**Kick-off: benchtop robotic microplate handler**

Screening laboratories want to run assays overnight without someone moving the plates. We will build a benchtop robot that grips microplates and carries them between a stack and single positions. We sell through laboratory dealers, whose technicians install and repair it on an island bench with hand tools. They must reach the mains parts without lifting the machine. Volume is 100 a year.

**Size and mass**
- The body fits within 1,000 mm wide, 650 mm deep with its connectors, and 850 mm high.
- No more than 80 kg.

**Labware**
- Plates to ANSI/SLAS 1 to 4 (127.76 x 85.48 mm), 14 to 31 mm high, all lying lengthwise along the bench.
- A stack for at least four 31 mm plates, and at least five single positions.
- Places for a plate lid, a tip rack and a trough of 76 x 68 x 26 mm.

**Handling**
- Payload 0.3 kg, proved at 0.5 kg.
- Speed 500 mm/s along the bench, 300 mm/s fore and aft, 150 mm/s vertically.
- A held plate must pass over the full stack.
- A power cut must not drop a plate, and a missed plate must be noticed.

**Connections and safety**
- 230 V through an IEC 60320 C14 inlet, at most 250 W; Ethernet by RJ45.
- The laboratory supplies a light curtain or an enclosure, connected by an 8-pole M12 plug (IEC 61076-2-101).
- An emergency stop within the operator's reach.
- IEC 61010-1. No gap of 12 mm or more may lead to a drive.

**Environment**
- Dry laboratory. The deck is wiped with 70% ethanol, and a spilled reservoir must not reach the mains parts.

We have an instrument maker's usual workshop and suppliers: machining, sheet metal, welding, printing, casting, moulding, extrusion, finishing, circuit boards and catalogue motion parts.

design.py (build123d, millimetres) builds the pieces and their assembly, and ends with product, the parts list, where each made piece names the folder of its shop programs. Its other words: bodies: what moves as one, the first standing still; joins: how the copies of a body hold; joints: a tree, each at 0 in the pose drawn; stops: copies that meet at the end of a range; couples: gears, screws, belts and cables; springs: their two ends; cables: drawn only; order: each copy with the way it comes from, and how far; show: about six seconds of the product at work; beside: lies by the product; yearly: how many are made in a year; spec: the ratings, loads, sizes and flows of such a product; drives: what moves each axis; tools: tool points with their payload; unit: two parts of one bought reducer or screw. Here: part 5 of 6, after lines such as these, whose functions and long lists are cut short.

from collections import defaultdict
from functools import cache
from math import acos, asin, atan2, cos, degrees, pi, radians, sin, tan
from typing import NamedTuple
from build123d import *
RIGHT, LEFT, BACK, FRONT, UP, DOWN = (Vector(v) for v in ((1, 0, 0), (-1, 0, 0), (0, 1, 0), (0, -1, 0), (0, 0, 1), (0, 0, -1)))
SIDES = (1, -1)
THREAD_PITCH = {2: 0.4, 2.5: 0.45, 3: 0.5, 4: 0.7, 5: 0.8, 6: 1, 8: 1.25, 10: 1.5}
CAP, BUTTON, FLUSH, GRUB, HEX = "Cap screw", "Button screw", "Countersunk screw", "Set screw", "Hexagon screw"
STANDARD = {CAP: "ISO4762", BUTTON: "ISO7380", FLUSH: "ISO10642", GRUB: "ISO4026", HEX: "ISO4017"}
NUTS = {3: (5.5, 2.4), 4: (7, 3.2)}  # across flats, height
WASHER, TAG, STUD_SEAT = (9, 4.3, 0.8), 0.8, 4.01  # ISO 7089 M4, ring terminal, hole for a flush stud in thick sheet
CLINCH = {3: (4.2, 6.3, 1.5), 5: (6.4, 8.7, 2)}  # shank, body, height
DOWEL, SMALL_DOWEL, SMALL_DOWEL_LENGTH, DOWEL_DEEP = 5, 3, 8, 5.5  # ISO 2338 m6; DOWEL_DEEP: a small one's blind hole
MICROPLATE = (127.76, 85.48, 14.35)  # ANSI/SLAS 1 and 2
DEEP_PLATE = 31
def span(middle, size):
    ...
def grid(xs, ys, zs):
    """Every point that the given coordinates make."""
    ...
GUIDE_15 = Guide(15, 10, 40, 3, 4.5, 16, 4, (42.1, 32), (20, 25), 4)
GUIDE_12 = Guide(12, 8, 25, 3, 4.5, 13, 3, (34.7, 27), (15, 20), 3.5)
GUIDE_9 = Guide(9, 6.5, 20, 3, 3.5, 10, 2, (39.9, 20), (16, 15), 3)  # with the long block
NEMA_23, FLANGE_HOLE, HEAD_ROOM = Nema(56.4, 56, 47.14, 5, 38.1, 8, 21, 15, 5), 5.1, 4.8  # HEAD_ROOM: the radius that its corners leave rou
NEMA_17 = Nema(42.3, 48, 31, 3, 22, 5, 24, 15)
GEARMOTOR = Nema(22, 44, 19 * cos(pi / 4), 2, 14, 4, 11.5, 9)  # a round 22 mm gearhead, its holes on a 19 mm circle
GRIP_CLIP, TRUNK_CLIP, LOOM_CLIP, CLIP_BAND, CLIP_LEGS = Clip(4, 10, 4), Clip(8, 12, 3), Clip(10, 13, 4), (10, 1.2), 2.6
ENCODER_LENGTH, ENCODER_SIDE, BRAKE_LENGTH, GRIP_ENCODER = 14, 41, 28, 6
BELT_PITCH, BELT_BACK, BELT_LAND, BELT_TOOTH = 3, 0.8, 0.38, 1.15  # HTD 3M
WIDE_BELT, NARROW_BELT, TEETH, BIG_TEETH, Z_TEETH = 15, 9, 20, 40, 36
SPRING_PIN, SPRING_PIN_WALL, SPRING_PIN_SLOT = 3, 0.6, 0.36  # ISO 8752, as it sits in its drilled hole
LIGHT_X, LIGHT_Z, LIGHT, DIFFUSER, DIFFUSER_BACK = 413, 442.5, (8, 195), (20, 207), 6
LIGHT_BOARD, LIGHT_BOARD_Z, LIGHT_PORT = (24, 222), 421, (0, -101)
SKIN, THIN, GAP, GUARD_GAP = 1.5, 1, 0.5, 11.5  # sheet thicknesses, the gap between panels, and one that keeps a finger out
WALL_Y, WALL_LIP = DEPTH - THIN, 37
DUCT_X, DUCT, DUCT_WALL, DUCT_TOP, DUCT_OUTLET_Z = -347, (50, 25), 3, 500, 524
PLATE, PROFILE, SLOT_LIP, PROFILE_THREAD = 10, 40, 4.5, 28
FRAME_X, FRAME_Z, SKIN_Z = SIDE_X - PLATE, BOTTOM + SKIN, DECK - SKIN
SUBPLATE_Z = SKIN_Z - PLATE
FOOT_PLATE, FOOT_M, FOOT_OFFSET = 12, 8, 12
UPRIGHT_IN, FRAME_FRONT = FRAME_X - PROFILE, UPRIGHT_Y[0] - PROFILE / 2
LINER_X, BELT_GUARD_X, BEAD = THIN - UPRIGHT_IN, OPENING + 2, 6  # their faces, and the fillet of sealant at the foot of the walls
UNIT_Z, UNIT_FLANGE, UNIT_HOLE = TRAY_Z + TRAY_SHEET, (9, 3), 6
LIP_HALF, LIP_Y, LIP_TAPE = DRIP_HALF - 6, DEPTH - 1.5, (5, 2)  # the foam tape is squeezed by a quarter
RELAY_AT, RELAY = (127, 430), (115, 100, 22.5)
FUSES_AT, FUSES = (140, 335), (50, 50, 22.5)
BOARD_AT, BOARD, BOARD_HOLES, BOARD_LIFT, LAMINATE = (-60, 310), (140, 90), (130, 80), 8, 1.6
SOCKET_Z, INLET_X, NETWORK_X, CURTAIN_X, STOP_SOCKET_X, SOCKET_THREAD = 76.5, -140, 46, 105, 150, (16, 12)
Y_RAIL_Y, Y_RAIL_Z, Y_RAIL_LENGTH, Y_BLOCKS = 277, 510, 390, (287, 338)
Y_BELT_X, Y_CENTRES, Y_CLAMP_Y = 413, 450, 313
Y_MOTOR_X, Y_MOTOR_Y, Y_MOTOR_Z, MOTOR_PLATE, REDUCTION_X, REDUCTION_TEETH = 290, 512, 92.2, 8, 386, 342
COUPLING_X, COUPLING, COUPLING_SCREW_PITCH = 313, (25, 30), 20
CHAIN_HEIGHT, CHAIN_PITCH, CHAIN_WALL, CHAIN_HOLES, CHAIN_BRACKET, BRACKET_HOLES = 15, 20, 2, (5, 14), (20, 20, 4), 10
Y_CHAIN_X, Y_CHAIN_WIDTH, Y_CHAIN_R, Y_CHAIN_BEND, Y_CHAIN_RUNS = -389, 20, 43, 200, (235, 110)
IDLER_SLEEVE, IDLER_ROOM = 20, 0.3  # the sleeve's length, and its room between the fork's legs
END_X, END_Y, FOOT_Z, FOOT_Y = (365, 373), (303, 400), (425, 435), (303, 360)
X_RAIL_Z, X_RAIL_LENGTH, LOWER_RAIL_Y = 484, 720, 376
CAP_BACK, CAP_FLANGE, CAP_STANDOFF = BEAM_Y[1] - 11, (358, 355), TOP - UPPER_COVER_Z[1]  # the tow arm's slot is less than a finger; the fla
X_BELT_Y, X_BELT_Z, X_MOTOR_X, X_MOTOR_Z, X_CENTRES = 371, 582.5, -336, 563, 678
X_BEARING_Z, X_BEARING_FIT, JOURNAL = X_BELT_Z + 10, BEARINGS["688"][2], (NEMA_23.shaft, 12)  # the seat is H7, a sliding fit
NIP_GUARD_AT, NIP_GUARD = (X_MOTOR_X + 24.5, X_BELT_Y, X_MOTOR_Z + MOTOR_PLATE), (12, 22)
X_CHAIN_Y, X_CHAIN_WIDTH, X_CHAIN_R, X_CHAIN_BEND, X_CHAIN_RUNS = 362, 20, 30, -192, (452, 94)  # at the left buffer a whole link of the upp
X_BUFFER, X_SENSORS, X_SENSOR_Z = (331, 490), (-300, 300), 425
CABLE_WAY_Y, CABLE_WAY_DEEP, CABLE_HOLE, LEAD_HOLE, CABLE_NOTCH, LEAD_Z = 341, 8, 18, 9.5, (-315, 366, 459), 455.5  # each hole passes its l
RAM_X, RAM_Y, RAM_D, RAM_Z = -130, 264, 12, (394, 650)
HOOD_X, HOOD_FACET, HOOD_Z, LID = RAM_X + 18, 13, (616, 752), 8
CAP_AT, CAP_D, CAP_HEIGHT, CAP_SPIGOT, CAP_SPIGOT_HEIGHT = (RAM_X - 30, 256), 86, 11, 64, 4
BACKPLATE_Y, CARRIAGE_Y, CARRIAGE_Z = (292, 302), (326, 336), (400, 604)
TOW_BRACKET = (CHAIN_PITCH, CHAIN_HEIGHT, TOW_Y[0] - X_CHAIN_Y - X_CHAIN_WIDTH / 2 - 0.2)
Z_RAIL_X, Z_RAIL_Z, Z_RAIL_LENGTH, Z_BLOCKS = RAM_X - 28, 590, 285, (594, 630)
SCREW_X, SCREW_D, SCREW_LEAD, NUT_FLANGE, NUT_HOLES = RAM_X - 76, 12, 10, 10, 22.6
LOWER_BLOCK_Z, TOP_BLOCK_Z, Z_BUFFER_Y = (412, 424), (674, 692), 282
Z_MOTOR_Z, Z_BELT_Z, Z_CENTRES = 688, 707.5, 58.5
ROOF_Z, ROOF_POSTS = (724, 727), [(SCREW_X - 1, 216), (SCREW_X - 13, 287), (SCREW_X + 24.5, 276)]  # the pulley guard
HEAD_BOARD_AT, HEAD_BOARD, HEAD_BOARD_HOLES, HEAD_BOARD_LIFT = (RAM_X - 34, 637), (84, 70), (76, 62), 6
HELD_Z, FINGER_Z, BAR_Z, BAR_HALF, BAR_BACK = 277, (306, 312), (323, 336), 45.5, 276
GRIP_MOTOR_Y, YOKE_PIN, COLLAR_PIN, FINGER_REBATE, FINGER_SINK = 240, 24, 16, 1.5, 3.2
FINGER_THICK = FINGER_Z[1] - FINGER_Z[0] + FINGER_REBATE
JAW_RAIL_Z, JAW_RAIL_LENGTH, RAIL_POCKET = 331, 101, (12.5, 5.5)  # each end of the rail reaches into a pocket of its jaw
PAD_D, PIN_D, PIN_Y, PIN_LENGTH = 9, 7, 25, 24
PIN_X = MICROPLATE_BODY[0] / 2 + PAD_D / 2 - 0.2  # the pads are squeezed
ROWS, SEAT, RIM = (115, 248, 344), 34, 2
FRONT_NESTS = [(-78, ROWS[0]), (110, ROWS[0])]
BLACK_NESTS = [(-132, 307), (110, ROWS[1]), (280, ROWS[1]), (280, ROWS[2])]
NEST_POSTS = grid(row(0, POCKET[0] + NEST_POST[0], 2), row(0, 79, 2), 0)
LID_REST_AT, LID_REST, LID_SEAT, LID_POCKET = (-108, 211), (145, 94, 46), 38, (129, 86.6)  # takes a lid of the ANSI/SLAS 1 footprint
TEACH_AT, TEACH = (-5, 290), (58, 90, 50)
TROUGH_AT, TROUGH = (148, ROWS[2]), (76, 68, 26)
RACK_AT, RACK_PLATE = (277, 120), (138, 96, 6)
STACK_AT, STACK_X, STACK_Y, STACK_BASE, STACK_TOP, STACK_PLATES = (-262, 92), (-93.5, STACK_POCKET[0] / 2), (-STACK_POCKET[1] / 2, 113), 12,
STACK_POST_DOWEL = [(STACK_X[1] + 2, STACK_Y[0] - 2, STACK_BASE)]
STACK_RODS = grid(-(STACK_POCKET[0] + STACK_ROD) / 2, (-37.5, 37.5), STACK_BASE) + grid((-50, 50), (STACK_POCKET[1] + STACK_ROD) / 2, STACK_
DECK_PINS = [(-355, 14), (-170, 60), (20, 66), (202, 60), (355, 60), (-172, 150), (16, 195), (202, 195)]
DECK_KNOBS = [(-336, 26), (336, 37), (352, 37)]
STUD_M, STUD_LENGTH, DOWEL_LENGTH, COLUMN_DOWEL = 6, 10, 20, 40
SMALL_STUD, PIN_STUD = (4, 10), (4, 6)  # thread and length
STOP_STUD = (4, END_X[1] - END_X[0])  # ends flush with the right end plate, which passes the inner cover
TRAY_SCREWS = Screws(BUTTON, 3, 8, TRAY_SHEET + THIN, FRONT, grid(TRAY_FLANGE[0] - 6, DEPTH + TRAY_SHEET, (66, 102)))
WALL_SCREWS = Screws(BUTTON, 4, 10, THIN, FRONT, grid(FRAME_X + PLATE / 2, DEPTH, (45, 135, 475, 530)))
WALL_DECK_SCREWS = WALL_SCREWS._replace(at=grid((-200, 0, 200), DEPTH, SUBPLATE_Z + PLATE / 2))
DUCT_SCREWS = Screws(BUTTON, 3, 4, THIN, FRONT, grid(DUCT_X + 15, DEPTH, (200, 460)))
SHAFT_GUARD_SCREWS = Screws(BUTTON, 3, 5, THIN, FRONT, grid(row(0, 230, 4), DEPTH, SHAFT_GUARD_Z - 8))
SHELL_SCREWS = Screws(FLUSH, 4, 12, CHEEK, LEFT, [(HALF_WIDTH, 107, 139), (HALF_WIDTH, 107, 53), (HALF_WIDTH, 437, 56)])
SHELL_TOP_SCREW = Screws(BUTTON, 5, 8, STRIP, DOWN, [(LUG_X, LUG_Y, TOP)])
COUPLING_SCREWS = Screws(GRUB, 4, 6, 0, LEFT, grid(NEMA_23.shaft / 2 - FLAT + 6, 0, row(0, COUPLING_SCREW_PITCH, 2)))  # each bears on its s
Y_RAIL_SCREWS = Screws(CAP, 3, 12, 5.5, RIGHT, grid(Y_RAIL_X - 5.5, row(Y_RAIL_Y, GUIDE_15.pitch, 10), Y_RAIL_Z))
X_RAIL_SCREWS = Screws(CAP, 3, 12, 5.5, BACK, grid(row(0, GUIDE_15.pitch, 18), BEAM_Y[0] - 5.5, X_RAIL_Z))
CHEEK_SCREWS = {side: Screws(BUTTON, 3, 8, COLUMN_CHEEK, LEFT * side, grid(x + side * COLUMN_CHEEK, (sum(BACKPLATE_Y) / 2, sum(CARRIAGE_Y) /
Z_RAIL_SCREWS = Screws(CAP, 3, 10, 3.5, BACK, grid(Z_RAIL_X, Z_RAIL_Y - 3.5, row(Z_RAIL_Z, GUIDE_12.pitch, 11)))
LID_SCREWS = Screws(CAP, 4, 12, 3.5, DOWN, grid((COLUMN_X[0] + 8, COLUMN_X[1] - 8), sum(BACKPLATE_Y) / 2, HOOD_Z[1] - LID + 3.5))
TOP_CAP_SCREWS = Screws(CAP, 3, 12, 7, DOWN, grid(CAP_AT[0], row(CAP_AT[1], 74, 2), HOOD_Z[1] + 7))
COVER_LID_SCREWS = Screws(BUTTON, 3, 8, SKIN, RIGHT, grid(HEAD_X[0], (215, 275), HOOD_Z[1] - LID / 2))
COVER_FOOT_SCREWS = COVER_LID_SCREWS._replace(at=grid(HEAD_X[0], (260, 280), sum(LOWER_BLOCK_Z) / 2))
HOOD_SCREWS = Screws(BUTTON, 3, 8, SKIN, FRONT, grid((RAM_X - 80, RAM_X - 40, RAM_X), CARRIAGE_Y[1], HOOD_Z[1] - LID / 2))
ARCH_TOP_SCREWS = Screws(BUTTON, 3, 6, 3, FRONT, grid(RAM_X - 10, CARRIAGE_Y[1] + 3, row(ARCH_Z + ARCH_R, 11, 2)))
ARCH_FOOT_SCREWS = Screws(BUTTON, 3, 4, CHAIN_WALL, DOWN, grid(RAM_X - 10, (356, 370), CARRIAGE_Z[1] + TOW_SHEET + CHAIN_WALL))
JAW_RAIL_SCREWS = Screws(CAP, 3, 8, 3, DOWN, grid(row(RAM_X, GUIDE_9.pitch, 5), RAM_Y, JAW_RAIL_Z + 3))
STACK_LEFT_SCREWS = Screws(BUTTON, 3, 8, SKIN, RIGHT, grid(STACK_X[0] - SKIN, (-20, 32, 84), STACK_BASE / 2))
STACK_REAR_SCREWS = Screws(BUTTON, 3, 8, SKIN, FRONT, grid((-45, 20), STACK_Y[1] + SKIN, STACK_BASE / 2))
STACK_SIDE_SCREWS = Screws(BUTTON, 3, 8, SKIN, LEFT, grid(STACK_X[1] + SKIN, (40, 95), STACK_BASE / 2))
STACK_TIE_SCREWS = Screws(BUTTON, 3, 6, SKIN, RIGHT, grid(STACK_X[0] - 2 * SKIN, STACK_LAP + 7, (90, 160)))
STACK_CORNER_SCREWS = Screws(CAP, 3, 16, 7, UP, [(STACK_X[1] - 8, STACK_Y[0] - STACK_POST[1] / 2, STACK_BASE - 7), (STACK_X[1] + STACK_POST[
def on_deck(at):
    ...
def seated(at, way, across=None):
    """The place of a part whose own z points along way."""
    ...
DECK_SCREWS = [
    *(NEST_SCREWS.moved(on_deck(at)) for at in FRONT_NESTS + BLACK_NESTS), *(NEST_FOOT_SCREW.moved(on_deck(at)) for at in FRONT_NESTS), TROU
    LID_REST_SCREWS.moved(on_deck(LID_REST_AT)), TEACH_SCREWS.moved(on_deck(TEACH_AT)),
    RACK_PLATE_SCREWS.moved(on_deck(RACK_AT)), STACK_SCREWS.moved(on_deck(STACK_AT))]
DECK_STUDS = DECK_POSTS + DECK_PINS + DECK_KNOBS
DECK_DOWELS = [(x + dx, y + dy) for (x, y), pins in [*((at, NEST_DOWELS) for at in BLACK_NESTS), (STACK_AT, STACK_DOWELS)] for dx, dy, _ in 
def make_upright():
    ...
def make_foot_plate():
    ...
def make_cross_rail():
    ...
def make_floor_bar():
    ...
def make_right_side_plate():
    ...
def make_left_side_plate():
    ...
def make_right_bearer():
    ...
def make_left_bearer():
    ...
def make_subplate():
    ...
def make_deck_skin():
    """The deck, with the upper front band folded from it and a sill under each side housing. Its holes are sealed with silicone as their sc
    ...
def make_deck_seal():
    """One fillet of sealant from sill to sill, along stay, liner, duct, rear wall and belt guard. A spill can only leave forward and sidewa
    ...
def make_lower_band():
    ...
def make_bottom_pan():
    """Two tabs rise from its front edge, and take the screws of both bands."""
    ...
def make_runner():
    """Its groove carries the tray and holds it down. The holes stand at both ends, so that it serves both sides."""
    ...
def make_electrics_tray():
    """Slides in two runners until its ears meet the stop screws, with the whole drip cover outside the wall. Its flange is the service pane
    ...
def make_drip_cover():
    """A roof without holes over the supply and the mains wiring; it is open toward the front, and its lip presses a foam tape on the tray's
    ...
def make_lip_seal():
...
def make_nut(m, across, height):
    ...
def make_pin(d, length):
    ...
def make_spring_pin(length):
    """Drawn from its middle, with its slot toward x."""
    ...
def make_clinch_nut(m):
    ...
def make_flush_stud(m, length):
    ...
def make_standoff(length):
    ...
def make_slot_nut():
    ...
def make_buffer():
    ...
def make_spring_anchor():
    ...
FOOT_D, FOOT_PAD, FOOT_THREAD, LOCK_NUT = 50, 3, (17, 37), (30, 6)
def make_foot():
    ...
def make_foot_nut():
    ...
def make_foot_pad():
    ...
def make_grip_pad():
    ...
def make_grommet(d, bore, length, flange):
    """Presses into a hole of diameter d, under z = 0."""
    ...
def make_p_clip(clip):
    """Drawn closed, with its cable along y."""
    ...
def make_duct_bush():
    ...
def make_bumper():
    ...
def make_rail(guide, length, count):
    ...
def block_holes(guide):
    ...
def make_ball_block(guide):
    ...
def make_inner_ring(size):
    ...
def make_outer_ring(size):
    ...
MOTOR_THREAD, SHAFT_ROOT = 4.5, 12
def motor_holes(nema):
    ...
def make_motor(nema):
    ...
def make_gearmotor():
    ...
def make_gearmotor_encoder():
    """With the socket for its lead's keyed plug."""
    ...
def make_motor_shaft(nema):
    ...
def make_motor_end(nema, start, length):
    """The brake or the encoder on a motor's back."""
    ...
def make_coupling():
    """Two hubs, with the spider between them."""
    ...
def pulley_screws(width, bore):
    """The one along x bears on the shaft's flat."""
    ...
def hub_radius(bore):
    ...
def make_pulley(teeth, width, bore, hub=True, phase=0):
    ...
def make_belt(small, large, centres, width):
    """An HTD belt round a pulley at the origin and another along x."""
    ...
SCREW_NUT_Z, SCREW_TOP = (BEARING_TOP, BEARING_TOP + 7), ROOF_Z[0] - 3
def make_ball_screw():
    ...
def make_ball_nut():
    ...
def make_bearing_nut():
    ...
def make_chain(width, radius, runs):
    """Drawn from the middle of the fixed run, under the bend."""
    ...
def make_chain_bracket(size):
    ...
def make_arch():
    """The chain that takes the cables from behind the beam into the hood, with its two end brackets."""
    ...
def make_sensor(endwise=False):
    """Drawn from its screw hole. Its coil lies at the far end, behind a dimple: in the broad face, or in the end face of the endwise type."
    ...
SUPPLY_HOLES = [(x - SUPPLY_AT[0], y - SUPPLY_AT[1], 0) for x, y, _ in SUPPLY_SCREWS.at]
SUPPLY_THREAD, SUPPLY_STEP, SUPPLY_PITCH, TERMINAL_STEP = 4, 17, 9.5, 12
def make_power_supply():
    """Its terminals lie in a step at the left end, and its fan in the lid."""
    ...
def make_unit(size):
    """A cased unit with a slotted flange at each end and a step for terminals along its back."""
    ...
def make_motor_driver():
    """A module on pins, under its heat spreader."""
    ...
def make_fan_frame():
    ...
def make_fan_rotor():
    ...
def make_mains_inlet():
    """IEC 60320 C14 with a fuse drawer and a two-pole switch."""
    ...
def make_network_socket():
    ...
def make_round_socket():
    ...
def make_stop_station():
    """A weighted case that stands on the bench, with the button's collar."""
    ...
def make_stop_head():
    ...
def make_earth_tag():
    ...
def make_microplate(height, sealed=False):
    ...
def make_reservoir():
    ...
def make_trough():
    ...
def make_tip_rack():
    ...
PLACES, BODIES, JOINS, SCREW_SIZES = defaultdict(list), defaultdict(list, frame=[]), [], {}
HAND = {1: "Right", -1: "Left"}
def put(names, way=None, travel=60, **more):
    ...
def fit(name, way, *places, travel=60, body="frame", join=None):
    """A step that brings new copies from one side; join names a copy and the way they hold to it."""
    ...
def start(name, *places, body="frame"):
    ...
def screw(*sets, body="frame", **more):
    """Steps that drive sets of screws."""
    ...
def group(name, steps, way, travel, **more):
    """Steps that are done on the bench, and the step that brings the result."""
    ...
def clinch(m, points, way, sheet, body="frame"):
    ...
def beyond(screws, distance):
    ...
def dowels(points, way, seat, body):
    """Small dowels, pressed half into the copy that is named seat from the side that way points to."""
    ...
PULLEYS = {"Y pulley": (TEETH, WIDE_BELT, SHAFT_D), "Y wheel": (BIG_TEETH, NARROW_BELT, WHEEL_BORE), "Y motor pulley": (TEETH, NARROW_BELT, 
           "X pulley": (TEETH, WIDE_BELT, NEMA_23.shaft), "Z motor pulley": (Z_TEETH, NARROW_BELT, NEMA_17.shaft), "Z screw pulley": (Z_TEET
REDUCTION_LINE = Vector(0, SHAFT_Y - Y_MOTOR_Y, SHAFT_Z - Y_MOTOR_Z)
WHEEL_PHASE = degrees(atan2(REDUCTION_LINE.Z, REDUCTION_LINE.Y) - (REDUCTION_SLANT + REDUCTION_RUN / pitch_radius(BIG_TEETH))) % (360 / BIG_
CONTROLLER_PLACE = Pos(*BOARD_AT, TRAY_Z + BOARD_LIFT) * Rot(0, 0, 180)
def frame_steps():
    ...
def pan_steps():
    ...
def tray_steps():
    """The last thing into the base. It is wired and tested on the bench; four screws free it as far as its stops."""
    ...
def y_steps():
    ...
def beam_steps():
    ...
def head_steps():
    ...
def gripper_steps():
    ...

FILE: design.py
def cover_steps():
    on = {"body": "head"}
    steps = [s for side in SIDES for s in (fit(f"{HAND[side]} column cheek", RIGHT * side, **on), *screw(CHEEK_SCREWS[side], **on))]
    hood = [start("Hood", **on), clinch(3, beyond(ARCH_TOP_SCREWS, ARCH_TOP_SCREWS.grip + SKIN), FRONT, "Hood-1", **on), fit("Head lid", UP, **on), *screw(HOOD_SCREWS, **on)]
    bush = fit("Duct bush", UP, Pos(DUCT_X, WALL_Y - DUCT[1] / 2, DUCT_TOP), travel=15, join=("Cable duct-1", "press"))
    wall = [start("Rear wall"), *[clinch(3, beyond(s, s.grip), FRONT, "Rear wall-1") for s in map(TRAY_SCREWS.on, SIDES)], fit("Cable duct", FRONT), *screw(DUCT_SCREWS), bush]
    guard = [start("Shaft guard"), clinch(3, beyond(SHAFT_GUARD_SCREWS, 2 * THIN), FRONT, "Shaft guard-1")]
    steps += [*group("hood", hood, UP, 150), *screw(LID_SCREWS, **on), fit("Arch chain", BACK, **on), *screw(ARCH_TOP_SCREWS, ARCH_FOOT_SCREWS, **on),
              fit("Head cover", FRONT, travel=120, **on), *screw(COVER_LID_SCREWS, COVER_FOOT_SCREWS, **on), fit("Top cap", UP, Pos(*CAP_AT, HOOD_Z[1]), **on), *screw(TOP_CAP_SCREWS, **on),
              *group("rear wall", wall, BACK, 80), *screw(WALL_SCREWS, WALL_SCREWS.on(-1), WALL_DECK_SCREWS), *group("shaft guard", guard, FRONT, 60), *screw(SHAFT_GUARD_SCREWS),
              fit("Deck seal", None, join=("Deck skin-1", "glue")) | {"in_place": "poured"},
              fit("Light board", FRONT, seated((LIGHT_X, FRAME_FRONT, LIGHT_BOARD_Z), FRONT, RIGHT), join=("Upright-1", "glue"))]  # on thermal tape: no lead runs to a shell, so each lifts off by its four screws
    for side in SIDES:
        name, out = HAND[side], RIGHT * side
        seam = (f"{name} shell strip-1", "weld")
        shell = [start(f"{name} shell strip"), fit(f"{name} outer cheek", out, join=seam), fit(f"{name} inner cheek", -out, join=seam)]
        if side > 0:
            shell += [fit("Side inset", out, join=("Right outer cheek-1", "glue")), fit("Diffuser", BACK, join=(seam[0], "glue"))]
        steps += [*group(f"{name.lower()} shell", shell, UP, 620), *screw(SHELL_SCREWS.on(side), SHELL_TOP_SCREW.on(side))]
    return steps


def deck_steps():
    stack = on_deck(STACK_AT)
    left = [start("Stack left guide", stack), clinch(3, beyond(STACK_TIE_SCREWS.moved(stack), 2 * SKIN), RIGHT, "Stack left guide-1")]
    tower = [start("Stack base", stack), dowels([(stack * Pos(p)).position for p in STACK_POST_DOWEL], UP, "Stack base-1", "frame"),  # it is screwed up standing on a surface plate
             fit("Stack corner guide", UP, stack, travel=20), *screw(STACK_CORNER_SCREWS.moved(stack)), put(["@stack left guide"], LEFT, 120), *screw(STACK_LEFT_SCREWS.moved(stack)),
             fit("Stack rear guide", BACK, stack, travel=120), *screw(*[s.moved(stack) for s in (STACK_REAR_SCREWS, STACK_SIDE_SCREWS, STACK_TIE_SCREWS)]),
             fit("Stack rod", UP, *[stack * Pos(p) for p in STACK_RODS], travel=190)]
    front, black = [on_deck(at) for at in FRONT_NESTS], [on_deck(at) for at in BLACK_NESTS]
    return [fit("Deck dowel", UP, *[Pos(x, y, SUBPLATE_Z) for x, y in DECK_DOWELS], travel=30, join=("Subplate-1", "press")), {"group": "stack left guide", "steps": left}, *group("stack", tower, UP, 30),
             fit("Datum post", UP, *[nest * Pos(p) for nest in front for p in NEST_POSTS if p[0] < 0], travel=20), fit("Nest post", UP, *[nest * Pos(p) for nest in front for p in NEST_POSTS if p[0] > 0], travel=20),
             fit("Deck pin", UP, *map(on_deck, DECK_PINS), travel=20), fit("Deck knob", UP, *map(on_deck, DECK_KNOBS), travel=20), fit("Nest foot", UP, *front), fit("Nest base", UP, *front, travel=70), fit("Nest tray", UP, *front),
             fit("Black nest", UP, *black, travel=450), fit("Lid rest", UP, on_deck(LID_REST_AT)), fit("Teach block", UP, on_deck(TEACH_AT)), fit("Trough holder", UP, on_deck(TROUGH_AT)),
             fit("Rack plate", UP, on_deck(RACK_AT)), *screw(*DECK_SCREWS)]


def labware_steps():
    steps, seated_on, stack = [], Pos(0, 0, SEAT), on_deck(STACK_AT)
    front, black = [on_deck(at) for at in FRONT_NESTS], [on_deck(at) for at in BLACK_NESTS]
    for name, place, holder in (("Microplate", front[0] * seated_on, "Nest tray-1"), ("Sealed plate", front[1] * seated_on, "Nest tray-2"), ("Microplate", black[1] * seated_on, "Black nest-2"),
                                ("Reservoir", black[2] * seated_on, "Black nest-3"), ("Reservoir", black[3] * seated_on, "Black nest-4"), ("Trough", on_deck(TROUGH_AT) * seated_on, "Trough holder-1"),
                                ("Tip rack", on_deck(RACK_AT) * Pos(0, 0, RACK_PLATE[2] - RIM), "Rack plate-1")):
        steps.append(fit(name, None, place, join=(holder, "rests")) | {"path": [[0, 0, 70], [0, -480, 0]]})
    for k in range(STACK_PLATES):
        steps.append(fit("Deep-well plate", UP, stack * Pos(0, 0, STACK_BASE + k * DEEP_PLATE), travel=180, join=(f"Deep-well plate-{k}" if k else "Stack base-1", "rests")))
    return steps + [fit("Microplate", None, Pos(RAM_X, RAM_Y, HELD_Z), body="plate") | {"path": [[0, 0, -30], [30, 0, 0], [0, -360, 0]]}]


ORDER = [*frame_steps(), *y_steps(), *pan_steps(), *deck_steps(), *beam_steps(), *head_steps(), *gripper_steps(), *cover_steps(), *tray_steps(), *labware_steps()]


def placed(name, piece):
    return [place * piece for place in PLACES[name]]


if __name__ == "__main__":
    assembly = Compound(children=[
        *placed("Right side plate", make_right_side_plate()),  # Right side plate
        *placed("Cross rail", make_cross_rail()),  # Cross rail
        *placed("Left side plate", make_left_side_plate()),  # Left side plate
        *placed("Earth tag", make_earth_tag()),  # Earth tag
        *placed("Upright", make_upright()),  # Upright
        *placed("Foot plate", make_foot_plate()),  # Foot plate
        *placed("Slot nut", make_slot_nut()),  # Slot nut
        *placed("Fan frame", make_fan_frame()),  # Fan frame
        *placed("Fan rotor", make_fan_rotor()),  # Fan rotor
        *placed("Subplate", make_subplate()),  # Subplate
        *placed("Jackshaft", make_jackshaft()),  # Jackshaft
        *placed("Bearing 608 inner ring", make_inner_ring("608")),  # Bearing 608 inner ring
        *placed("Bearing 608 outer ring", make_outer_ring("608")),  # Bearing 608 outer ring
        *placed("Y drive housing", make_y_drive_housing()),  # Y drive housing
        *placed("Coupling", make_coupling()),  # Coupling
        *placed("Axis motor", make_motor(NEMA_23)),  # Axis motor
        *placed("Axis motor shaft", make_motor_shaft(NEMA_23)),  # Axis motor shaft
        *placed("Axis motor encoder", make_motor_end(NEMA_23, 0, ENCODER_LENGTH)),  # Axis motor encoder
        *placed("Y motor bracket", make_y_motor_bracket()),  # Y motor bracket
        *placed("Y motor pulley", make_pulley(*PULLEYS["Y motor pulley"])),  # Y motor pulley
        *placed("Floor bar", make_floor_bar()),  # Floor bar
        *placed("Loom clip", make_p_clip(LOOM_CLIP)),  # Loom clip
        *placed("Runner", make_runner()),  # Runner
        *placed("Deck skin", make_deck_skin()),  # Deck skin
        *placed("Deck seal", make_deck_seal()),  # Deck seal
        *placed("Stay", make_stay()),  # Stay
        *placed("Liner", make_liner()),  # Liner
        *placed("Right bearer", make_right_bearer()),  # Right bearer
        *placed("Shell lug", make_shell_lug()),  # Shell lug
        *placed("Left bearer", make_left_bearer()),  # Left bearer
        *placed("Limit sensor", make_sensor()),  # Limit sensor
        *placed("Endwise limit sensor", make_sensor(endwise=True)),  # Endwise limit sensor
        *placed("Cross shaft", make_cross_shaft()),  # Cross shaft
        *placed("Y wheel", make_pulley(*PULLEYS["Y wheel"], phase=WHEEL_PHASE)),  # Y wheel
        *placed("Y rail", make_rail(GUIDE_15, Y_RAIL_LENGTH, len(Y_RAIL_SCREWS.at))),  # Y rail
        *placed("Y block", make_ball_block(GUIDE_15)),  # Y block
        *placed("Right slot strip", make_right_slot_strip()),  # Right slot strip
        *placed("Right Y carriage", make_right_y_carriage()),  # Right Y carriage
        *placed("Right belt seat", make_right_belt_seat()),  # Right belt seat
        *placed("Stop post", make_stop_post()),  # Stop post
        *placed("Buffer", make_buffer()),  # Buffer
        *placed("Idler anchor", make_idler_anchor()),  # Idler anchor
        *placed("Idler fork", make_idler_fork()),  # Idler fork
        *placed("Idler", make_pulley(TEETH, WIDE_BELT, 8.1, hub=False)),  # Idler
        *placed("Idler sleeve", ring(8, DOWEL, span(0, IDLER_SLEEVE))),  # Idler sleeve
        *placed("Idler pin", make_pin(DOWEL, 28)),  # Idler pin
        *placed("Y pulley", make_pulley(*PULLEYS["Y pulley"])),  # Y pulley
        *placed("Shaft block", make_shaft_block()),  # Shaft block
        *placed("Bearing 6900 inner ring", make_inner_ring("6900")),  # Bearing 6900 inner ring
        *placed("Bearing 6900 outer ring", make_outer_ring("6900")),  # Bearing 6900 outer ring
        *placed("Left slot strip", make_left_slot_strip()),  # Left slot strip
        *placed("Left Y carriage", make_left_y_carriage()),  # Left Y carriage
        *placed("Y flag", make_y_flag()),  # Y flag
        *placed("Chain bracket", make_chain_bracket(CHAIN_BRACKET)),  # Chain bracket
        *placed("Left belt seat", make_left_belt_seat()),  # Left belt seat
        *placed("Reduction belt", make_belt(TEETH, BIG_TEETH, REDUCTION_LINE.length, NARROW_BELT)),  # Reduction belt
        *placed("Belt guard", make_belt_guard()),  # Belt guard
        *placed("Y belt clamp", make_y_belt_clamp()),  # Y belt clamp
        *placed("Y belt", make_belt(TEETH, TEETH, Y_CENTRES, WIDE_BELT)),  # Y belt
        *placed("Right inner cover", make_right_inner_cover()),  # Right inner cover
        *placed("Flush stud", make_flush_stud(4, 10)),  # Flush stud
        *placed("Chain stud", make_flush_stud(3, 6)),  # Chain stud
        *placed("Chain nut", make_nut(3, *NUTS[3])),  # Chain nut
        *placed("Cover spacer", make_cover_spacer()),  # Cover spacer
        *placed("Right beam foot", make_right_beam_foot()),  # Right beam foot
        *placed("Small dowel", make_pin(SMALL_DOWEL, SMALL_DOWEL_LENGTH)),  # Small dowel
        *placed("Left inner cover", make_left_inner_cover()),  # Left inner cover
        *placed("Clinch nut M3", make_clinch_nut(3)),  # Clinch nut M3
        *placed("Y chain", make_chain(Y_CHAIN_WIDTH, Y_CHAIN_R, Y_CHAIN_RUNS)),  # Y chain
        *placed("Left beam foot", make_left_beam_foot()),  # Left beam foot
        *placed("Cable guide", make_cable_guide()),  # Cable guide
        *placed("Bottom pan", make_bottom_pan()),  # Bottom pan
        *placed("Clinch nut M5", make_clinch_nut(5)),  # Clinch nut M5
        *placed("Earth nut", make_nut(4, *NUTS[4])),  # Earth nut
        *placed("Foot", make_foot()),  # Foot
        *placed("Foot pad", make_foot_pad()),  # Foot pad
        *placed("Foot nut", make_foot_nut()),  # Foot nut
        *placed("Stack base", make_stack_base()),  # Stack base
        *placed("Stack left guide", make_stack_left_guide()),  # Stack left guide
        *placed("Stack rear guide", make_stack_rear_guide()),  # Stack rear guide
        *placed("Stack corner guide", make_stack_corner_guide()),  # Stack corner guide
        *placed("Stack rod", make_stack_rod()),  # Stack rod
        *placed("Deck dowel", make_pin(DOWEL, DOWEL_LENGTH)),  # Deck dowel
        *placed("Datum post", make_datum_post()),  # Datum post
        *placed("Nest post", make_nest_post()),  # Nest post
        *placed("Nest foot", make_nest_foot()),  # Nest foot
        *placed("Deck pin", make_deck_pin()),  # Deck pin
        *placed("Deck knob", make_deck_knob()),  # Deck knob
        *placed("Nest base", make_nest_base()),  # Nest base
        *placed("Nest tray", make_nest_tray()),  # Nest tray
        *placed("Black nest", make_black_nest()),  # Black nest
        *placed("Lid rest", make_lid_rest()),  # Lid rest
        *placed("Teach block", make_teach_block()),  # Teach block
        *placed("Trough holder", make_trough_holder()),  # Trough holder
        *placed("Rack plate", make_rack_plate()),  # Rack plate
        *placed("X beam", make_x_beam()),  # X beam
        *placed("Grommet", make_grommet(CABLE_HOLE, CABLE_HOLE - 2.5, 5, 1.5)),  # Grommet
        *placed("Lead sleeve", make_grommet(LEAD_HOLE, 6, 7, 0)),  # Lead sleeve
        *placed("X rail", make_rail(GUIDE_15, X_RAIL_LENGTH, len(X_RAIL_SCREWS.at))),  # X rail
        *placed("X block", make_ball_block(GUIDE_15)),  # X block
        *placed("X chain", make_chain(X_CHAIN_WIDTH, X_CHAIN_R, X_CHAIN_RUNS)),  # X chain
        *placed("Trunk clip", make_p_clip(TRUNK_CLIP)),  # Trunk clip
        *placed("Board bracket", make_board_bracket()),  # Board bracket
        *placed("Beam board", make_beam_board()),  # Beam board
        *placed("Right end plate", make_right_end_plate()),  # Right end plate
        *placed("Left end plate", make_left_end_plate()),  # Left end plate
        *placed("X pulley", make_pulley(*PULLEYS["X pulley"])),  # X pulley
        *placed("X motor bracket", make_x_motor_bracket()),  # X motor bracket
        *placed("Pulley journal", make_pin(*JOURNAL)),  # Pulley journal
        *placed("Pulley bridge", make_pulley_bridge()),  # Pulley bridge
        *placed("Bearing 688 inner ring", make_inner_ring("688")),  # Bearing 688 inner ring
        *placed("Bearing 688 outer ring", make_outer_ring("688")),  # Bearing 688 outer ring
        *placed("Nip guard", make_nip_guard()),  # Nip guard
        *placed("X belt clamp", make_x_belt_clamp()),  # X belt clamp
        *placed("X belt", make_belt(TEETH, TEETH, X_CENTRES, WIDE_BELT)),  # X belt
        *placed("Upper beam cover", make_upper_beam_cover()),  # Upper beam cover
        *placed("X belt guard", make_x_belt_guard()),  # X belt guard
        *placed("Lower beam cover", make_lower_beam_cover()),  # Lower beam cover
        *placed("Beam cap", make_beam_cap()),  # Beam cap
        *placed("Cap standoff", ring(CLINCH[3][0], 3, (0, CAP_STANDOFF))),  # Cap standoff
        *placed("Tow arm", make_tow_arm()),  # Tow arm
        *placed("Tow bracket", make_chain_bracket(TOW_BRACKET)),  # Tow bracket
        *placed("Clamp pad", make_clamp_pad()),  # Clamp pad
        *placed("Cable clamp", make_cable_clamp()),  # Cable clamp
        *placed("X carriage", make_x_carriage()),  # X carriage
        *placed("Column dowel", make_pin(DOWEL, COLUMN_DOWEL)),  # Column dowel
        *placed("X foot", make_x_foot()),  # X foot
        *placed("Rear beam cover", make_rear_beam_cover()),  # Rear beam cover
        *placed("Column standoff", make_standoff(CARRIAGE_Y[0] - BACKPLATE_Y[1])),  # Column standoff
        *placed("Backplate", make_backplate()),  # Backplate
        *placed("Z rail", make_rail(GUIDE_12, Z_RAIL_LENGTH, len(Z_RAIL_SCREWS.at))),  # Z rail
        *placed("Z block", make_ball_block(GUIDE_12)),  # Z block
        *placed("Lower screw block", make_lower_screw_block()),  # Lower screw block
        *placed("Bearing 686 inner ring", make_inner_ring("686")),  # Bearing 686 inner ring
        *placed("Bearing 686 outer ring", make_outer_ring("686")),  # Bearing 686 outer ring
        *placed("Board standoff", make_standoff(HEAD_BOARD_LIFT)),  # Board standoff
        *placed("Head board", make_head_board()),  # Head board
        *placed("Z slide", make_z_slide()),  # Z slide
        *placed("Yoke", make_yoke()),  # Yoke
        *placed("Ball screw", make_ball_screw()),  # Ball screw
        *placed("Ball nut", make_ball_nut()),  # Ball nut
        *placed("Top screw block", make_top_screw_block()),  # Top screw block
        *placed("Z motor", make_motor(NEMA_17)),  # Z motor
        *placed("Z motor shaft", make_motor_shaft(NEMA_17)),  # Z motor shaft
        *placed("Z motor brake", make_motor_end(NEMA_17, 0, BRAKE_LENGTH)),  # Z motor brake
        *placed("Z motor encoder", make_motor_end(NEMA_17, BRAKE_LENGTH, ENCODER_LENGTH)),  # Z motor encoder
        *placed("Z motor pulley", make_pulley(*PULLEYS["Z motor pulley"], phase=180 / Z_TEETH)),  # Z motor pulley
        *placed("P clip", make_p_clip(GRIP_CLIP)),  # P clip
        *placed("Washer", ring(*WASHER[:2], (0, WASHER[2]))),  # Washer
        *placed("Bearing 708 inner ring", make_inner_ring("708")),  # Bearing 708 inner ring
        *placed("Bearing 708 outer ring", make_outer_ring("708")),  # Bearing 708 outer ring
        *placed("Bearing retainer", make_bearing_retainer()),  # Bearing retainer
        *placed("Bearing nut", make_bearing_nut()),  # Bearing nut
        *placed("Z screw pulley", make_pulley(*PULLEYS["Z screw pulley"])),  # Z screw pulley
        *placed("Z belt", make_belt(Z_TEETH, Z_TEETH, Z_CENTRES, NARROW_BELT)),  # Z belt
        *placed("Guard standoff", make_standoff(ROOF_Z[0] - TOP_BLOCK_Z[1])),  # Guard standoff
        *placed("Pulley guard", make_pulley_guard()),  # Pulley guard
        *placed("Ram", make_ram()),  # Ram
        *placed("Yoke pin", make_spring_pin(YOKE_PIN)),  # Yoke pin
        *placed("Collar pin", make_spring_pin(COLLAR_PIN)),  # Collar pin
        *placed("Grip motor", make_gearmotor()),  # Grip motor
        *placed("Grip motor shaft", make_motor_shaft(GEARMOTOR)),  # Grip motor shaft

        *placed("Grip motor encoder", make_gearmotor_encoder()),  # Grip motor encoder
        *placed("Pinion", make_pinion()),  # Pinion
        *placed("Gripper body", make_gripper_body()),  # Gripper body
        *placed("Cross bar", make_cross_bar()),  # Cross bar
        *placed("Jaw rail", make_rail(GUIDE_9, JAW_RAIL_LENGTH, len(JAW_RAIL_SCREWS.at))),  # Jaw rail
        *placed("Jaw block", make_ball_block(GUIDE_9)),  # Jaw block
        *placed("Right jaw", make_right_jaw()),  # Right jaw
        *placed("Spring anchor", make_spring_anchor()),  # Spring anchor
        *placed("Finger", make_finger()),  # Finger
        *placed("Finger pin", make_finger_pin()),  # Finger pin
        *placed("Grip pad", make_grip_pad()),  # Grip pad
        *placed("Rack", make_rack()),  # Rack
        *placed("Left jaw", make_left_jaw()),  # Left jaw
        *placed("Jaw spring", make_jaw_spring()),  # Jaw spring
        *placed("Gripper face", make_gripper_face()),  # Gripper face
        *placed("Adapter", make_adapter()),  # Adapter
        *placed("Collar", make_collar()),  # Collar
        *placed("Right column cheek", make_right_column_cheek()),  # Right column cheek
        *placed("Left column cheek", make_left_column_cheek()),  # Left column cheek
        *placed("Hood", make_hood()),  # Hood
        *placed("Head lid", make_head_lid()),  # Head lid
        *placed("Duct bush", make_duct_bush()),  # Duct bush
        *placed("Arch chain", make_arch()),  # Arch chain
        *placed("Head cover", make_head_cover()),  # Head cover
        *placed("Top cap", make_top_cap()),  # Top cap
        *placed("Rear wall", make_rear_wall()),  # Rear wall
        *placed("Shaft guard", make_shaft_guard()),  # Shaft guard
        *placed("Cable duct", make_cable_duct()),  # Cable duct
        *placed("Right shell strip", make_right_shell_strip()),  # Right shell strip
        *placed("Right outer cheek", make_right_outer_cheek()),  # Right outer cheek
        *placed("Right inner cheek", make_right_inner_cheek()),  # Right inner cheek
        *placed("Side inset", make_side_inset()),  # Side inset
        *placed("Diffuser", make_diffuser()),  # Diffuser
        *placed("Light board", make_light_board()),  # Light board
        *placed("Left shell strip", make_left_shell_strip()),  # Left shell strip
        *placed("Left outer cheek", make_left_outer_cheek()),  # Left outer cheek
        *placed("Left inner cheek", make_left_inner_cheek()),  # Left inner cheek
        *placed("Curtain socket", make_round_socket()),  # Curtain socket
        *placed("Curtain socket nut", make_nut(SOCKET_THREAD[0], 19, 3)),  # Curtain socket nut
        *placed("Stop socket", make_round_socket()),  # Stop socket
        *placed("Stop socket nut", make_nut(SOCKET_THREAD[0], 19, 3)),  # Stop socket nut
        *placed("Stop button", make_stop_station()),  # Stop button
        *placed("Stop button head", make_stop_head()),  # Stop button head
        *placed("Mains inlet", make_mains_inlet()),  # Mains inlet
        *placed("Network socket", make_network_socket()),  # Network socket
        *placed("Electrics tray", make_electrics_tray()),  # Electrics tray
        *placed("Clinch standoff", ring(CLINCH[3][0], 3, (0, BOARD_LIFT))),  # Clinch standoff
        *placed("Power supply", make_power_supply()),  # Power supply
        *placed("Safety relay", make_unit(RELAY)),  # Safety relay
        *placed("Fuse block", make_unit(FUSES)),  # Fuse block
        *placed("Drip cover", make_drip_cover()),  # Drip cover
        *placed("Lip seal", make_lip_seal()),  # Lip seal
        *placed("Motor driver", make_motor_driver()),  # Motor driver
        *placed("Controller board", make_controller_board()),  # Controller board
        *placed("Lower band", make_lower_band()),  # Lower band
        *placed("Bumper", make_bumper()),  # Bumper
        *placed("Microplate", make_microplate(MICROPLATE[2])),  # Microplate
        *placed("Sealed plate", make_microplate(MICROPLATE[2], sealed=True)),  # Sealed plate
        *placed("Reservoir", make_reservoir()),  # Reservoir
        *placed("Trough", make_trough()),  # Trough
        *placed("Tip rack", make_tip_rack()),  # Tip rack
        *placed("Deep-well plate", make_microplate(DEEP_PLATE)),  # Deep-well plate
        *placed("Button screw M3x4", make_screw(BUTTON, 3, 4)),  # Button screw M3x4
        *placed("Button screw M3x5", make_screw(BUTTON, 3, 5)),  # Button screw M3x5
        *placed("Button screw M3x6", make_screw(BUTTON, 3, 6)),  # Button screw M3x6
        *placed("Button screw M3x8", make_screw(BUTTON, 3, 8)),  # Button screw M3x8
        *placed("Button screw M4x8", make_screw(BUTTON, 4, 8)),  # Button screw M4x8
        *placed("Button screw M4x10", make_screw(BUTTON, 4, 10)),  # Button screw M4x10
        *placed("Button screw M4x12", make_screw(BUTTON, 4, 12)),  # Button screw M4x12
        *placed("Button screw M5x8", make_screw(BUTTON, 5, 8)),  # Button screw M5x8
        *placed("Cap screw M2x4", make_screw(CAP, 2, 4)),  # Cap screw M2x4
        *placed("Cap screw M2x6", make_screw(CAP, 2, 6)),  # Cap screw M2x6
        *placed("Cap screw M2x10", make_screw(CAP, 2, 10)),  # Cap screw M2x10
        *placed("Cap screw M2.5x8", make_screw(CAP, 2.5, 8)),  # Cap screw M2.5x8
        *placed("Cap screw M3x8", make_screw(CAP, 3, 8)),  # Cap screw M3x8
        *placed("Cap screw M3x10", make_screw(CAP, 3, 10)),  # Cap screw M3x10
        *placed("Cap screw M3x12", make_screw(CAP, 3, 12)),  # Cap screw M3x12
        *placed("Cap screw M3x14", make_screw(CAP, 3, 14)),  # Cap screw M3x14
        *placed("Cap screw M3x16", make_screw(CAP, 3, 16)),  # Cap screw M3x16
        *placed("Cap screw M4x10", make_screw(CAP, 4, 10)),  # Cap screw M4x10
        *placed("Cap screw M4x12", make_screw(CAP, 4, 12)),  # Cap screw M4x12
        *placed("Cap screw M4x16", make_screw(CAP, 4, 16)),  # Cap screw M4x16
        *placed("Cap screw M4x20", make_screw(CAP, 4, 20)),  # Cap screw M4x20
        *placed("Cap screw M4x30", make_screw(CAP, 4, 30)),  # Cap screw M4x30
        *placed("Cap screw M4x40", make_screw(CAP, 4, 40)),  # Cap screw M4x40
        *placed("Cap screw M4x55", make_screw(CAP, 4, 55)),  # Cap screw M4x55
        *placed("Cap screw M5x12", make_screw(CAP, 5, 12)),  # Cap screw M5x12
        *placed("Cap screw M6x35", make_screw(CAP, 6, 35)),  # Cap screw M6x35
        *placed("Countersunk screw M3x8", make_screw(FLUSH, 3, 8)),  # Countersunk screw M3x8
        *placed("Countersunk screw M3x12", make_screw(FLUSH, 3, 12)),  # Countersunk screw M3x12
        *placed("Countersunk screw M3x16", make_screw(FLUSH, 3, 16)),  # Countersunk screw M3x16
        *placed("Countersunk screw M4x6", make_screw(FLUSH, 4, 6)),  # Countersunk screw M4x6
        *placed("Countersunk screw M4x12", make_screw(FLUSH, 4, 12)),  # Countersunk screw M4x12
        *placed("Countersunk screw M4x20", make_screw(FLUSH, 4, 20)),  # Countersunk screw M4x20
        *placed("Countersunk screw M5x20", make_screw(FLUSH, 5, 20)),  # Countersunk screw M5x20
        *placed("Countersunk screw M8x30", make_screw(FLUSH, 8, 30)),  # Countersunk screw M8x30
        *placed("Hexagon screw M4x16", make_screw(HEX, 4, 16)),  # Hexagon screw M4x16
        *placed("Set screw M3x3", make_screw(GRUB, 3, 3)),  # Set screw M3x3
        *placed("Set screw M3x4", make_screw(GRUB, 3, 4)),  # Set screw M3x4
        *placed("Set screw M4x6", make_screw(GRUB, 4, 6)),  # Set screw M4x6
    ])


# ---- Pieces, mechanism and wiring ----
ALUMINIUM, PROFILE_ALLOY, SHEET_ALLOY = "aluminium 6061-T6", "aluminium 6063-T6", "aluminium 5052-H32"
STAINLESS, FREE_STAINLESS = "stainless steel 304", "stainless steel 303"
WHITE, GREY, SLATE, BLACK = "#dcdde0 paint", "#8e9094 paint", "#676b74 paint", "black anodised"
MADE = {
    (ALUMINIUM, "aluminium"): [
        "Right side plate", "Left side plate", "Right bearer", "Left bearer", "Subplate", "Floor bar", "Foot plate", "Shell lug", "Cover spacer", "Y motor bracket", "Shaft block", "Idler fork", "Idler anchor",
        "Right Y carriage", "Left Y carriage", "Right belt seat", "Left belt seat", "Y belt clamp", "X belt clamp", "Right beam foot", "Left beam foot", "Right end plate", "Left end plate",
        "X motor bracket", "X carriage", "X foot", "Right column cheek", "Left column cheek", "Backplate", "Lower screw block", "Top screw block", "Bearing retainer", "Adapter",
        "Gripper body", "Cross bar", "Right jaw", "Left jaw", "Nest tray", "Lid rest", "Teach block", "Stack base", "Rack plate", "Stop post", "Nip guard", "Y flag", "Clamp pad",
        "Y drive housing", "Pulley bridge", "Pulley guard", "Cable clamp", "Stack corner guide", "Nest foot"],
    (ALUMINIUM, BLACK): ["Stay", "Z slide", "Yoke", "Finger"],
    ("acetal (POM)", "black plastic"): ["Nest base", "Black nest", "Trough holder", "Top cap", "Runner", "Cable guide"],
    (ALUMINIUM, WHITE): ["Head lid"],
    (PROFILE_ALLOY, "aluminium"): ["Upright", "Cross rail"],
    (PROFILE_ALLOY, BLACK): ["Cable duct", "X beam"],
    (SHEET_ALLOY, WHITE): ["Right shell strip", "Left shell strip", "Right outer cheek", "Left outer cheek", "Right inner cheek", "Left inner cheek", "Head cover", "Hood", "Beam cap", "Liner"],
    (SHEET_ALLOY, GREY): ["Right inner cover", "Left inner cover", "Right slot strip", "Left slot strip", "Belt guard", "X belt guard", "Shaft guard", "Rear beam cover"],
    (SHEET_ALLOY, SLATE): ["Side inset"],
    (SHEET_ALLOY, "aluminium"): ["Bottom pan", "Electrics tray", "Upper beam cover", "Drip cover", "Board bracket"],
    (STAINLESS, "brushed stainless steel"): ["Deck skin", "Lower band", "Rear wall", "Lower beam cover", "Tow arm", "Gripper face", "Stack left guide", "Stack rear guide"],
    ("alloy steel 42CrMo4", "blackened steel"): ["Ram"],
    (FREE_STAINLESS, "stainless steel"): ["Cross shaft", "Jackshaft", "Collar", "Rack", "Finger pin", "Nest post", "Datum post", "Deck pin", "Deck knob", "Stack rod"],
    ("brass C360", "brass"): ["Pinion"],
    ("spring steel", "steel"): ["Jaw spring"],
    ("acrylic", "#2f55ff plastic"): ["Diffuser"],
    ("FR4", "green plastic"): ["Controller board", "Head board", "Light board", "Beam board"]}


def thread(m, begin, way, depth, male=False, pitch=None):
    return {"male": male, "d": m, "pitch": pitch or THREAD_PITCH[m], "from": list(begin), "to": list(Vector(begin) + way * depth)}


def tappings(m, points, way, depth):
    return [thread(m, p, way, depth) for p in points]


def bought(name, material, finish, grams, threads=None, **more):
    return {"bought": name, "material": material, "finish": finish, "grams": grams, **({"threads": threads} if threads else {}), **more}


def guide_pieces(name, guide, length, grams_a_mm, block_grams, kind="standard"):
    unit = f"profile rail and carriage miniature {guide.width}, {kind}, {length} long"
    return {f"{name} rail": bought(unit, "bearing steel", "ground steel", round(grams_a_mm * length)),
            f"{name} block": bought(unit, "bearing steel", "ground steel", block_grams, tappings(guide.m, block_holes(guide), DOWN, guide.deep))}


def motor_pieces(name, unit, nema, grams, **ends):
    holes = [] if nema.flange else tappings(nema.m, motor_holes(nema), DOWN, MOTOR_THREAD)
    return {name: bought(unit, "laminated steel", "black paint", grams[0], holes), f"{name} shaft": bought(unit, FREE_STAINLESS, "ground steel", grams[1]),
            **{f"{name} {end}": bought(unit, "die-cast aluminium", "black paint", mass) for end, mass in ends.items()}}


def pulley_piece(teeth, width, bore):
    holes = [thread(s.m, -s.way * bore / 2 + UP * s.at[0][2], -s.way, hub_radius(bore) - bore / 2) for s in pulley_screws(width, bore)]
    return bought(f"toothed pulley {teeth}-3M-{width} with hub, bore {bore}", "aluminium 6061", "aluminium", {TEETH: 14, Z_TEETH: 36, BIG_TEETH: 45}[teeth], holes)


def belt_piece(width, length, kind):
    return bought(f"timing belt HTD 3M, {width} wide, {kind}, {length} long", "rubber", "black rubber", round(0.0022 * width * length, 1), flexible=True)


def standoff_piece(length):
    return bought(f"male-female hexagon standoff M3 x {length} + 6", "brass", "nickel", round(0.5 + 0.18 * length, 1), [thread(3, (0, 0, 0), DOWN, 6, True), thread(3, (0, 0, length), DOWN, min(length - 1.5, 8))])


def labware(name, material, finish, grams):
    return bought(name, material, finish, grams, prop=True)


BALL_SCREW, IDLER_UNIT, FOOT_UNIT = f"ball screw and nut {SCREW_D} x {SCREW_LEAD}, with wipers", "idler pulley HTD 3M, 20 teeth, 15 mm belt, on two sealed ball bearings", "machine foot M8, stainless base 50 with rubber pad"
STOP_UNIT, FAN_UNIT, ANGULAR = "emergency stop station, 40 mm mushroom in a weighted 68 mm case, 2 NC, 24 V 3 A, with a 2 m lead and M12 plug", "case fan 60 mm, 24 V 2 W", "angular contact ball bearing 708, 8 x 22 x 7"
ROUND_SOCKETS = {"Curtain socket": "M12 panel socket, 8 poles, 30 V 2 A, with its nut", "Stop socket": "M12 panel socket, 4 poles, 30 V 4 A, with its nut"}
PIECES = {
    **{name: {"folder": name.lower().replace(" ", "_"), "material": material, "finish": finish} for (material, finish), names in MADE.items() for name in names},
    # Screws are stainless, class A4-80; those of the drives, the beam and the head are set with thread locker.
    **{name: {"bought": f"{STANDARD[kind]} M{m}x{length}", "finish": "stainless steel"} for name, (kind, m, length) in SCREW_SIZES.items()},
    "Foot nut": bought(f"flat knurled nut DIN 467 M{FOOT_M}", "steel", "black steel", 27, [thread(FOOT_M, (0, 0, 0), UP, LOCK_NUT[1])]),
    "Bumper": {"bought": "FOOT 12x7"}, "Earth nut": {"bought": "ISO4032 M4"}, "Deck dowel": {"bought": f"ISO2338 {DOWEL}x{DOWEL_LENGTH}"}, "Idler pin": {"bought": f"ISO2338 {DOWEL}x28"},
    "Small dowel": {"bought": f"ISO2338 {SMALL_DOWEL}x{SMALL_DOWEL_LENGTH}"}, "Column dowel": {"bought": f"ISO2338 {DOWEL}x{COLUMN_DOWEL}"},
    "Pulley journal": {"bought": f"ISO2338 {JOURNAL[0]}x{JOURNAL[1]}"}, "Washer": {"bought": "ISO7089 M4"},
    **{name: bought(f"slotted spring pin ISO 8752 {SPRING_PIN} x {length}, heavy duty, 6.32 kN", "spring steel", "oiled spring steel", round(0.033 * length, 2), flexible=True)
       for name, length in (("Yoke pin", YOKE_PIN), ("Collar pin", COLLAR_PIN))},
    **{name: bought(f"nylon P-clip {clip.bore} mm, 10 wide, M{clip.m}, black", "PA6", "black plastic", grams) for name, clip, grams in (("P clip", GRIP_CLIP, 0.55), ("Trunk clip", TRUNK_CLIP, 0.8), ("Loom clip", LOOM_CLIP, 0.9))},
    "Deck seal": bought(f"neutral-cure silicone sealant, a fillet of {BEAD} mm", "silicone", "grey rubber", 24),
    "Lip seal": bought(f"closed-cell EPDM foam tape {LIP_TAPE[0]} x {LIP_TAPE[1]}, self-adhesive", "foam", "black rubber", 0.6),
    "Coupling": bought(f"backlash-free jaw coupling {COUPLING[0]} x {COUPLING[1]}, bores {NEMA_23.shaft}, 5 N m", "aluminium 6061", "aluminium", 32,
                       tappings(COUPLING_SCREWS.m, [(NEMA_23.shaft / 2, 0, z) for _, _, z in COUPLING_SCREWS.at], RIGHT, (COUPLING[0] - NEMA_23.shaft) / 2)),
    "Cap standoff": {"bought": f"STANDOFF M3x{CAP_STANDOFF}"},
    "Clinch nut M3": {"bought": "CLINCH M3"}, "Clinch nut M5": {"bought": "CLINCH M5"}, "Clinch standoff": {"bought": f"STANDOFF M3x{BOARD_LIFT}"}, "Flush stud": {"bought": "STUD M4x10"},
    "Chain stud": {"bought": "STUD M3x6"}, "Chain nut": {"bought": "ISO4032 M3"},
    **{f"Bearing {size} {part} ring": {"bought": f"BEARING {size}"} for size in ("6900", "608", "688", "686") for part in ("inner", "outer")},
    "Bearing 708 inner ring": bought(ANGULAR, "bearing steel", "ground steel", 4), "Bearing 708 outer ring": bought(ANGULAR, "bearing steel", "ground steel", 9),
    "Bearing nut": bought("bearing lock nut M8 x 1", "steel", "black steel", 5, [thread(8, (0, 0, 0), UP, SCREW_NUT_Z[1] - SCREW_NUT_Z[0], pitch=1)]),
    "Slot nut": bought("sliding nut M4 for slot 8", "mild steel", "zinc steel", 14.7, [thread(4, (0, 0, 1.2), DOWN, 7.6)]),
    "Column standoff": standoff_piece(CARRIAGE_Y[0] - BACKPLATE_Y[1]), "Board standoff": standoff_piece(HEAD_BOARD_LIFT), "Guard standoff": standoff_piece(ROOF_Z[0] - TOP_BLOCK_Z[1]),
    "Buffer": bought("stop buffer 10 x 10 with an M4 stud", "polyurethane on steel", "black rubber", 2, [thread(4, (0, 0, 0), DOWN, 8, True)]),
    "Spring anchor": bought("extension spring anchor M3", FREE_STAINLESS, "stainless steel", 1.8, [thread(3, (0, 0, 0), DOWN, 6, True)]),
    "Grip pad": bought("silicone sleeve for a 7 mm pin, 9 outside, 10 long", "silicone", "dark grey rubber", 0.3),
    "Grommet": bought(f"sleeve grommet for an {CABLE_HOLE} mm hole", "rubber", "black rubber", 0.8),
    "Lead sleeve": bought(f"split cable bush for a {LEAD_HOLE} mm hole, bore 6", "rubber", "black rubber", 0.35), "Duct bush": bought("end cap with a cable slot, for box section 50 x 25", "TPE", "black rubber", 4),
    "Foot": bought(FOOT_UNIT, STAINLESS, "chrome", 130, [thread(FOOT_M, (0, 0, FOOT_THREAD[0]), UP, FOOT_THREAD[1] - FOOT_THREAD[0], True)]), "Foot pad": bought(FOOT_UNIT, "rubber", "black rubber", 7),
    **guide_pieces("Y", GUIDE_15, Y_RAIL_LENGTH, 1.06, 59), **guide_pieces("X", GUIDE_15, X_RAIL_LENGTH, 1.06, 59),
    **guide_pieces("Z", GUIDE_12, Z_RAIL_LENGTH, 0.65, 34), **guide_pieces("Jaw", GUIDE_9, JAW_RAIL_LENGTH, 0.38, 26, "long"),
    **motor_pieces("Axis motor", "closed-loop stepper motor NEMA 23, 1.2 N m, 24 V 3 A, with 1000-line encoder", NEMA_23, (700, 14), encoder=60),
    # At the Z drive's peak its belt pulls 26 N, 19.5 from the flange; the motor bears 28 N at 20
    **motor_pieces("Z motor", "closed-loop stepper motor NEMA 17, 0.55 N m, 24 V 2 A, with 0.5 N m power-off brake and encoder", NEMA_17, (365, 5), brake=170, encoder=35),
    # The grip motor is a flat one of 10 mN m behind two planetary stages of 80%, which the spring turns back; both are one case
    **motor_pieces("Grip motor", "geared brushless motor 22 mm, planetary 44:1, 0.35 N m continuous, 0.5 N m peak, 24 V 0.6 A, with Hall encoder", GEARMOTOR, (78, 2), encoder=6),
    **{name: pulley_piece(*sizes) for name, sizes in PULLEYS.items()},
    "Idler": bought(IDLER_UNIT, "aluminium 6061", "aluminium", 13), "Idler sleeve": bought(IDLER_UNIT, "bearing steel", "ground steel", 5),
    "Y belt": belt_piece(WIDE_BELT, 2 * Y_CENTRES + TEETH * BELT_PITCH, "open"), "X belt": belt_piece(WIDE_BELT, 2 * X_CENTRES + TEETH * BELT_PITCH, "open"),
    "Reduction belt": belt_piece(NARROW_BELT, REDUCTION_TEETH * BELT_PITCH, "endless"), "Z belt": belt_piece(NARROW_BELT, round(2 * Z_CENTRES + Z_TEETH * BELT_PITCH), "endless"),
    "Ball screw": bought(BALL_SCREW, "bearing steel", "dark steel", 235, [thread(8, (0, 0, SCREW_NUT_Z[0] - 1), UP, 9, True, 1)]), "Ball nut": bought(BALL_SCREW, "bearing steel", "grey steel", 130),
    "X chain": bought(f"energy chain 15 x {X_CHAIN_WIDTH}, pitch 20, radius {X_CHAIN_R}, links that open", "PA6-GF30", "black plastic", 110),
    "Y chain": bought(f"energy chain 15 x {Y_CHAIN_WIDTH}, pitch 20, radius {Y_CHAIN_R}, links that open", "PA6-GF30", "black plastic", 81),
    "Arch chain": bought("energy chain 25 x 40, radius 74, links that open, with end brackets", "PA6-GF30", "black plastic", 45), "Chain bracket": bought("end bracket for an energy chain", "PA6-GF30", "black plastic", 2),
    "Tow bracket": bought("side end bracket for an energy chain", "PA6-GF30", "black plastic", 4),
    **{name: bought(f"inductive proximity sensor, flat, sensing on its {face} face, factor 1, range 2 mm, PNP NC, 24 V 10 mA", "PBT-GF30", "black plastic", 2)
       for name, face in (("Limit sensor", "broad"), ("Endwise limit sensor", "end"))},
    "Power supply": bought("enclosed power supply 24 V 350 W, 14.6 A, 215 x 115 x 30", "aluminium", "aluminium", 760, tappings(4, SUPPLY_HOLES, UP, SUPPLY_THREAD)),
    # The relay lies on its side in its maker's screw-on holder; both are one piece
    "Safety relay": bought("safety relay 24 V 2 W, two channels, three outputs of 6 A, each two guided contacts in series", "PA6", "yellow plastic", 220),
    "Fuse block": bought("fuse block, two ways, 32 V, with fuses T 3.15 A and T 5 A", "PA6", "grey plastic", 40),
    "Motor driver": bought("closed-loop motor driver module for stepper and brushless motors, CANopen, 24 V 4 A, with limit inputs and brake output, 36 x 24 x 11", "brass", "black paint", 16),
    "Fan frame": bought(FAN_UNIT, "PBT-GF30", "black plastic", 38), "Fan rotor": bought(FAN_UNIT, "PBT-GF30", "dark grey plastic", 26),
    "Mains inlet": bought("IEC appliance inlet with switch and fuse, C14, 10 A, screwed", "PA6", "black plastic", 30), "Network socket": bought("RJ45 feed-through socket, D size", "PA6", "black plastic", 18),
    "Stop button": bought(STOP_UNIT, "PA6", "yellow plastic", 300), "Stop button head": bought(STOP_UNIT, "PA6", "red plastic", 14),
    **{name: bought(unit, "brass", "nickel", 18, [thread(SOCKET_THREAD[0], (0, 0, 0), DOWN, SOCKET_THREAD[1], True, 1.5)]) for name, unit in ROUND_SOCKETS.items()},
    **{f"{name} nut": bought(unit, "brass", "nickel", 3, [thread(SOCKET_THREAD[0], (0, 0, 0), UP, 3, pitch=1.5)]) for name, unit in ROUND_SOCKETS.items()},
    "Earth tag": bought("ring terminal M4, 1.5 mm2", "copper", "tin", 0.7),
    "Microplate": labware("microplate, 96 wells, ANSI/SLAS", "PS", "#d9dcf2 plastic", 65), "Sealed plate": labware("microplate, sealed, ANSI/SLAS", "PS", "white plastic", 75),
    "Deep-well plate": labware("deep-well plate, 96 wells, ANSI/SLAS", "PP", "#cfd0e4 plastic", 105), "Reservoir": labware("reagent reservoir, ANSI/SLAS", "PP", "#e4e4e6 plastic", 55),
    "Trough": labware("reagent trough", "PP", "#e4e4e6 plastic", 25), "Tip rack": labware("rack of 96 conductive pipette tips", "PP", "black plastic", 110)}

# Threads between made pieces
for name, m, length in [*((name, STUD_M, STUD_LENGTH) for name in ("Nest post", "Datum post", "Deck pin", "Deck knob", "Stack rod")), ("Finger pin", *PIN_STUD), ("Nip guard", *PIN_STUD), ("Stop post", *STOP_STUD)]:
    PIECES[name]["threads"] = [thread(m, (0, 0, -1.5 * THREAD_PITCH[m]), DOWN, length - 1.5 * THREAD_PITCH[m], True)]
PIECES["Subplate"]["threads"] = tappings(STUD_M, [(x, y, SKIN_Z) for x, y in DECK_STUDS], DOWN, PLATE)
PIECES["Stack base"]["threads"] = tappings(STUD_M, STACK_RODS, DOWN, STACK_BASE)
PIECES["X motor bracket"]["threads"] = tappings(PIN_STUD[0], [NIP_GUARD_AT], DOWN, MOTOR_PLATE)
PIECES["Finger"]["threads"] = tappings(4, grid(PIN_X, (-PIN_Y, PIN_Y), 0), UP, FINGER_THICK)
PIECES["Right end plate"]["threads"] = tappings(4, [(END_X[0], *X_BUFFER)], RIGHT, END_X[1] - END_X[0])


def slide(name, on, moves, at, axis, limits, **more):
    return {"name": name, "type": "slide", "on": on, "moves": moves, "at": list(at), "axis": list(axis), "range": list(limits), **more}


def hinge(name, on, at, axis):
    return {"name": name, "type": "hinge", "on": on, "moves": name, "at": list(at), "axis": list(axis)}


def belted(follows, drive, wheels, belt, **more):
    return {"follows": follows, "drive": drive, "between": wheels, "belt": belt, **more}


def cable(d, *way, finish="black rubber"):
    """A cable through corners, each on the body named before it; a corner is rounded at three diameters, or at its own fourth number."""
    corners = []
    for item in way:
        if isinstance(item, str):
            body = item
        else:
            corners.append((body, Vector(item[:3]), item[3] if len(item) > 3 else 3.05 * d))
    runs = [(b[1] - a[1]).normalized() for a, b in zip(corners, corners[1:])]
    through = [(*corners[0][:2], runs[0])]
    for (body, at, radius), into, out in zip(corners[1:], runs, runs[1:]):
        reach = radius * tan(radians(into.get_angle(out)) / 2)
        through += [(body, at - into * reach, into), (body, at + out * reach, out)]
    through.append((*corners[-1][:2], runs[-1]))
    kept = [point for point, after in zip(through, through[1:]) if (after[1] - point[1]).length > 0.5] + through[-1:]
    return {"d": d, "finish": finish, "through": [[body, [round(v, 2) for v in at], [round(v, 3) for v in heading]] for body, at, heading in kept]}


def terminal(at, size, along):
    return at[0] + along, at[1] + (size[1] - TERMINAL_STEP) / 2, UNIT_Z + size[2] / 2


def port(place, ports, name, out=0):
    """A plug on a board, or a point that far out from it."""
    return tuple((place * Pos(*ports[name], LAMINATE + out)).position)


def base_port(name):
    return port(CONTROLLER_PLACE, CONTROLLER_PORTS, name)
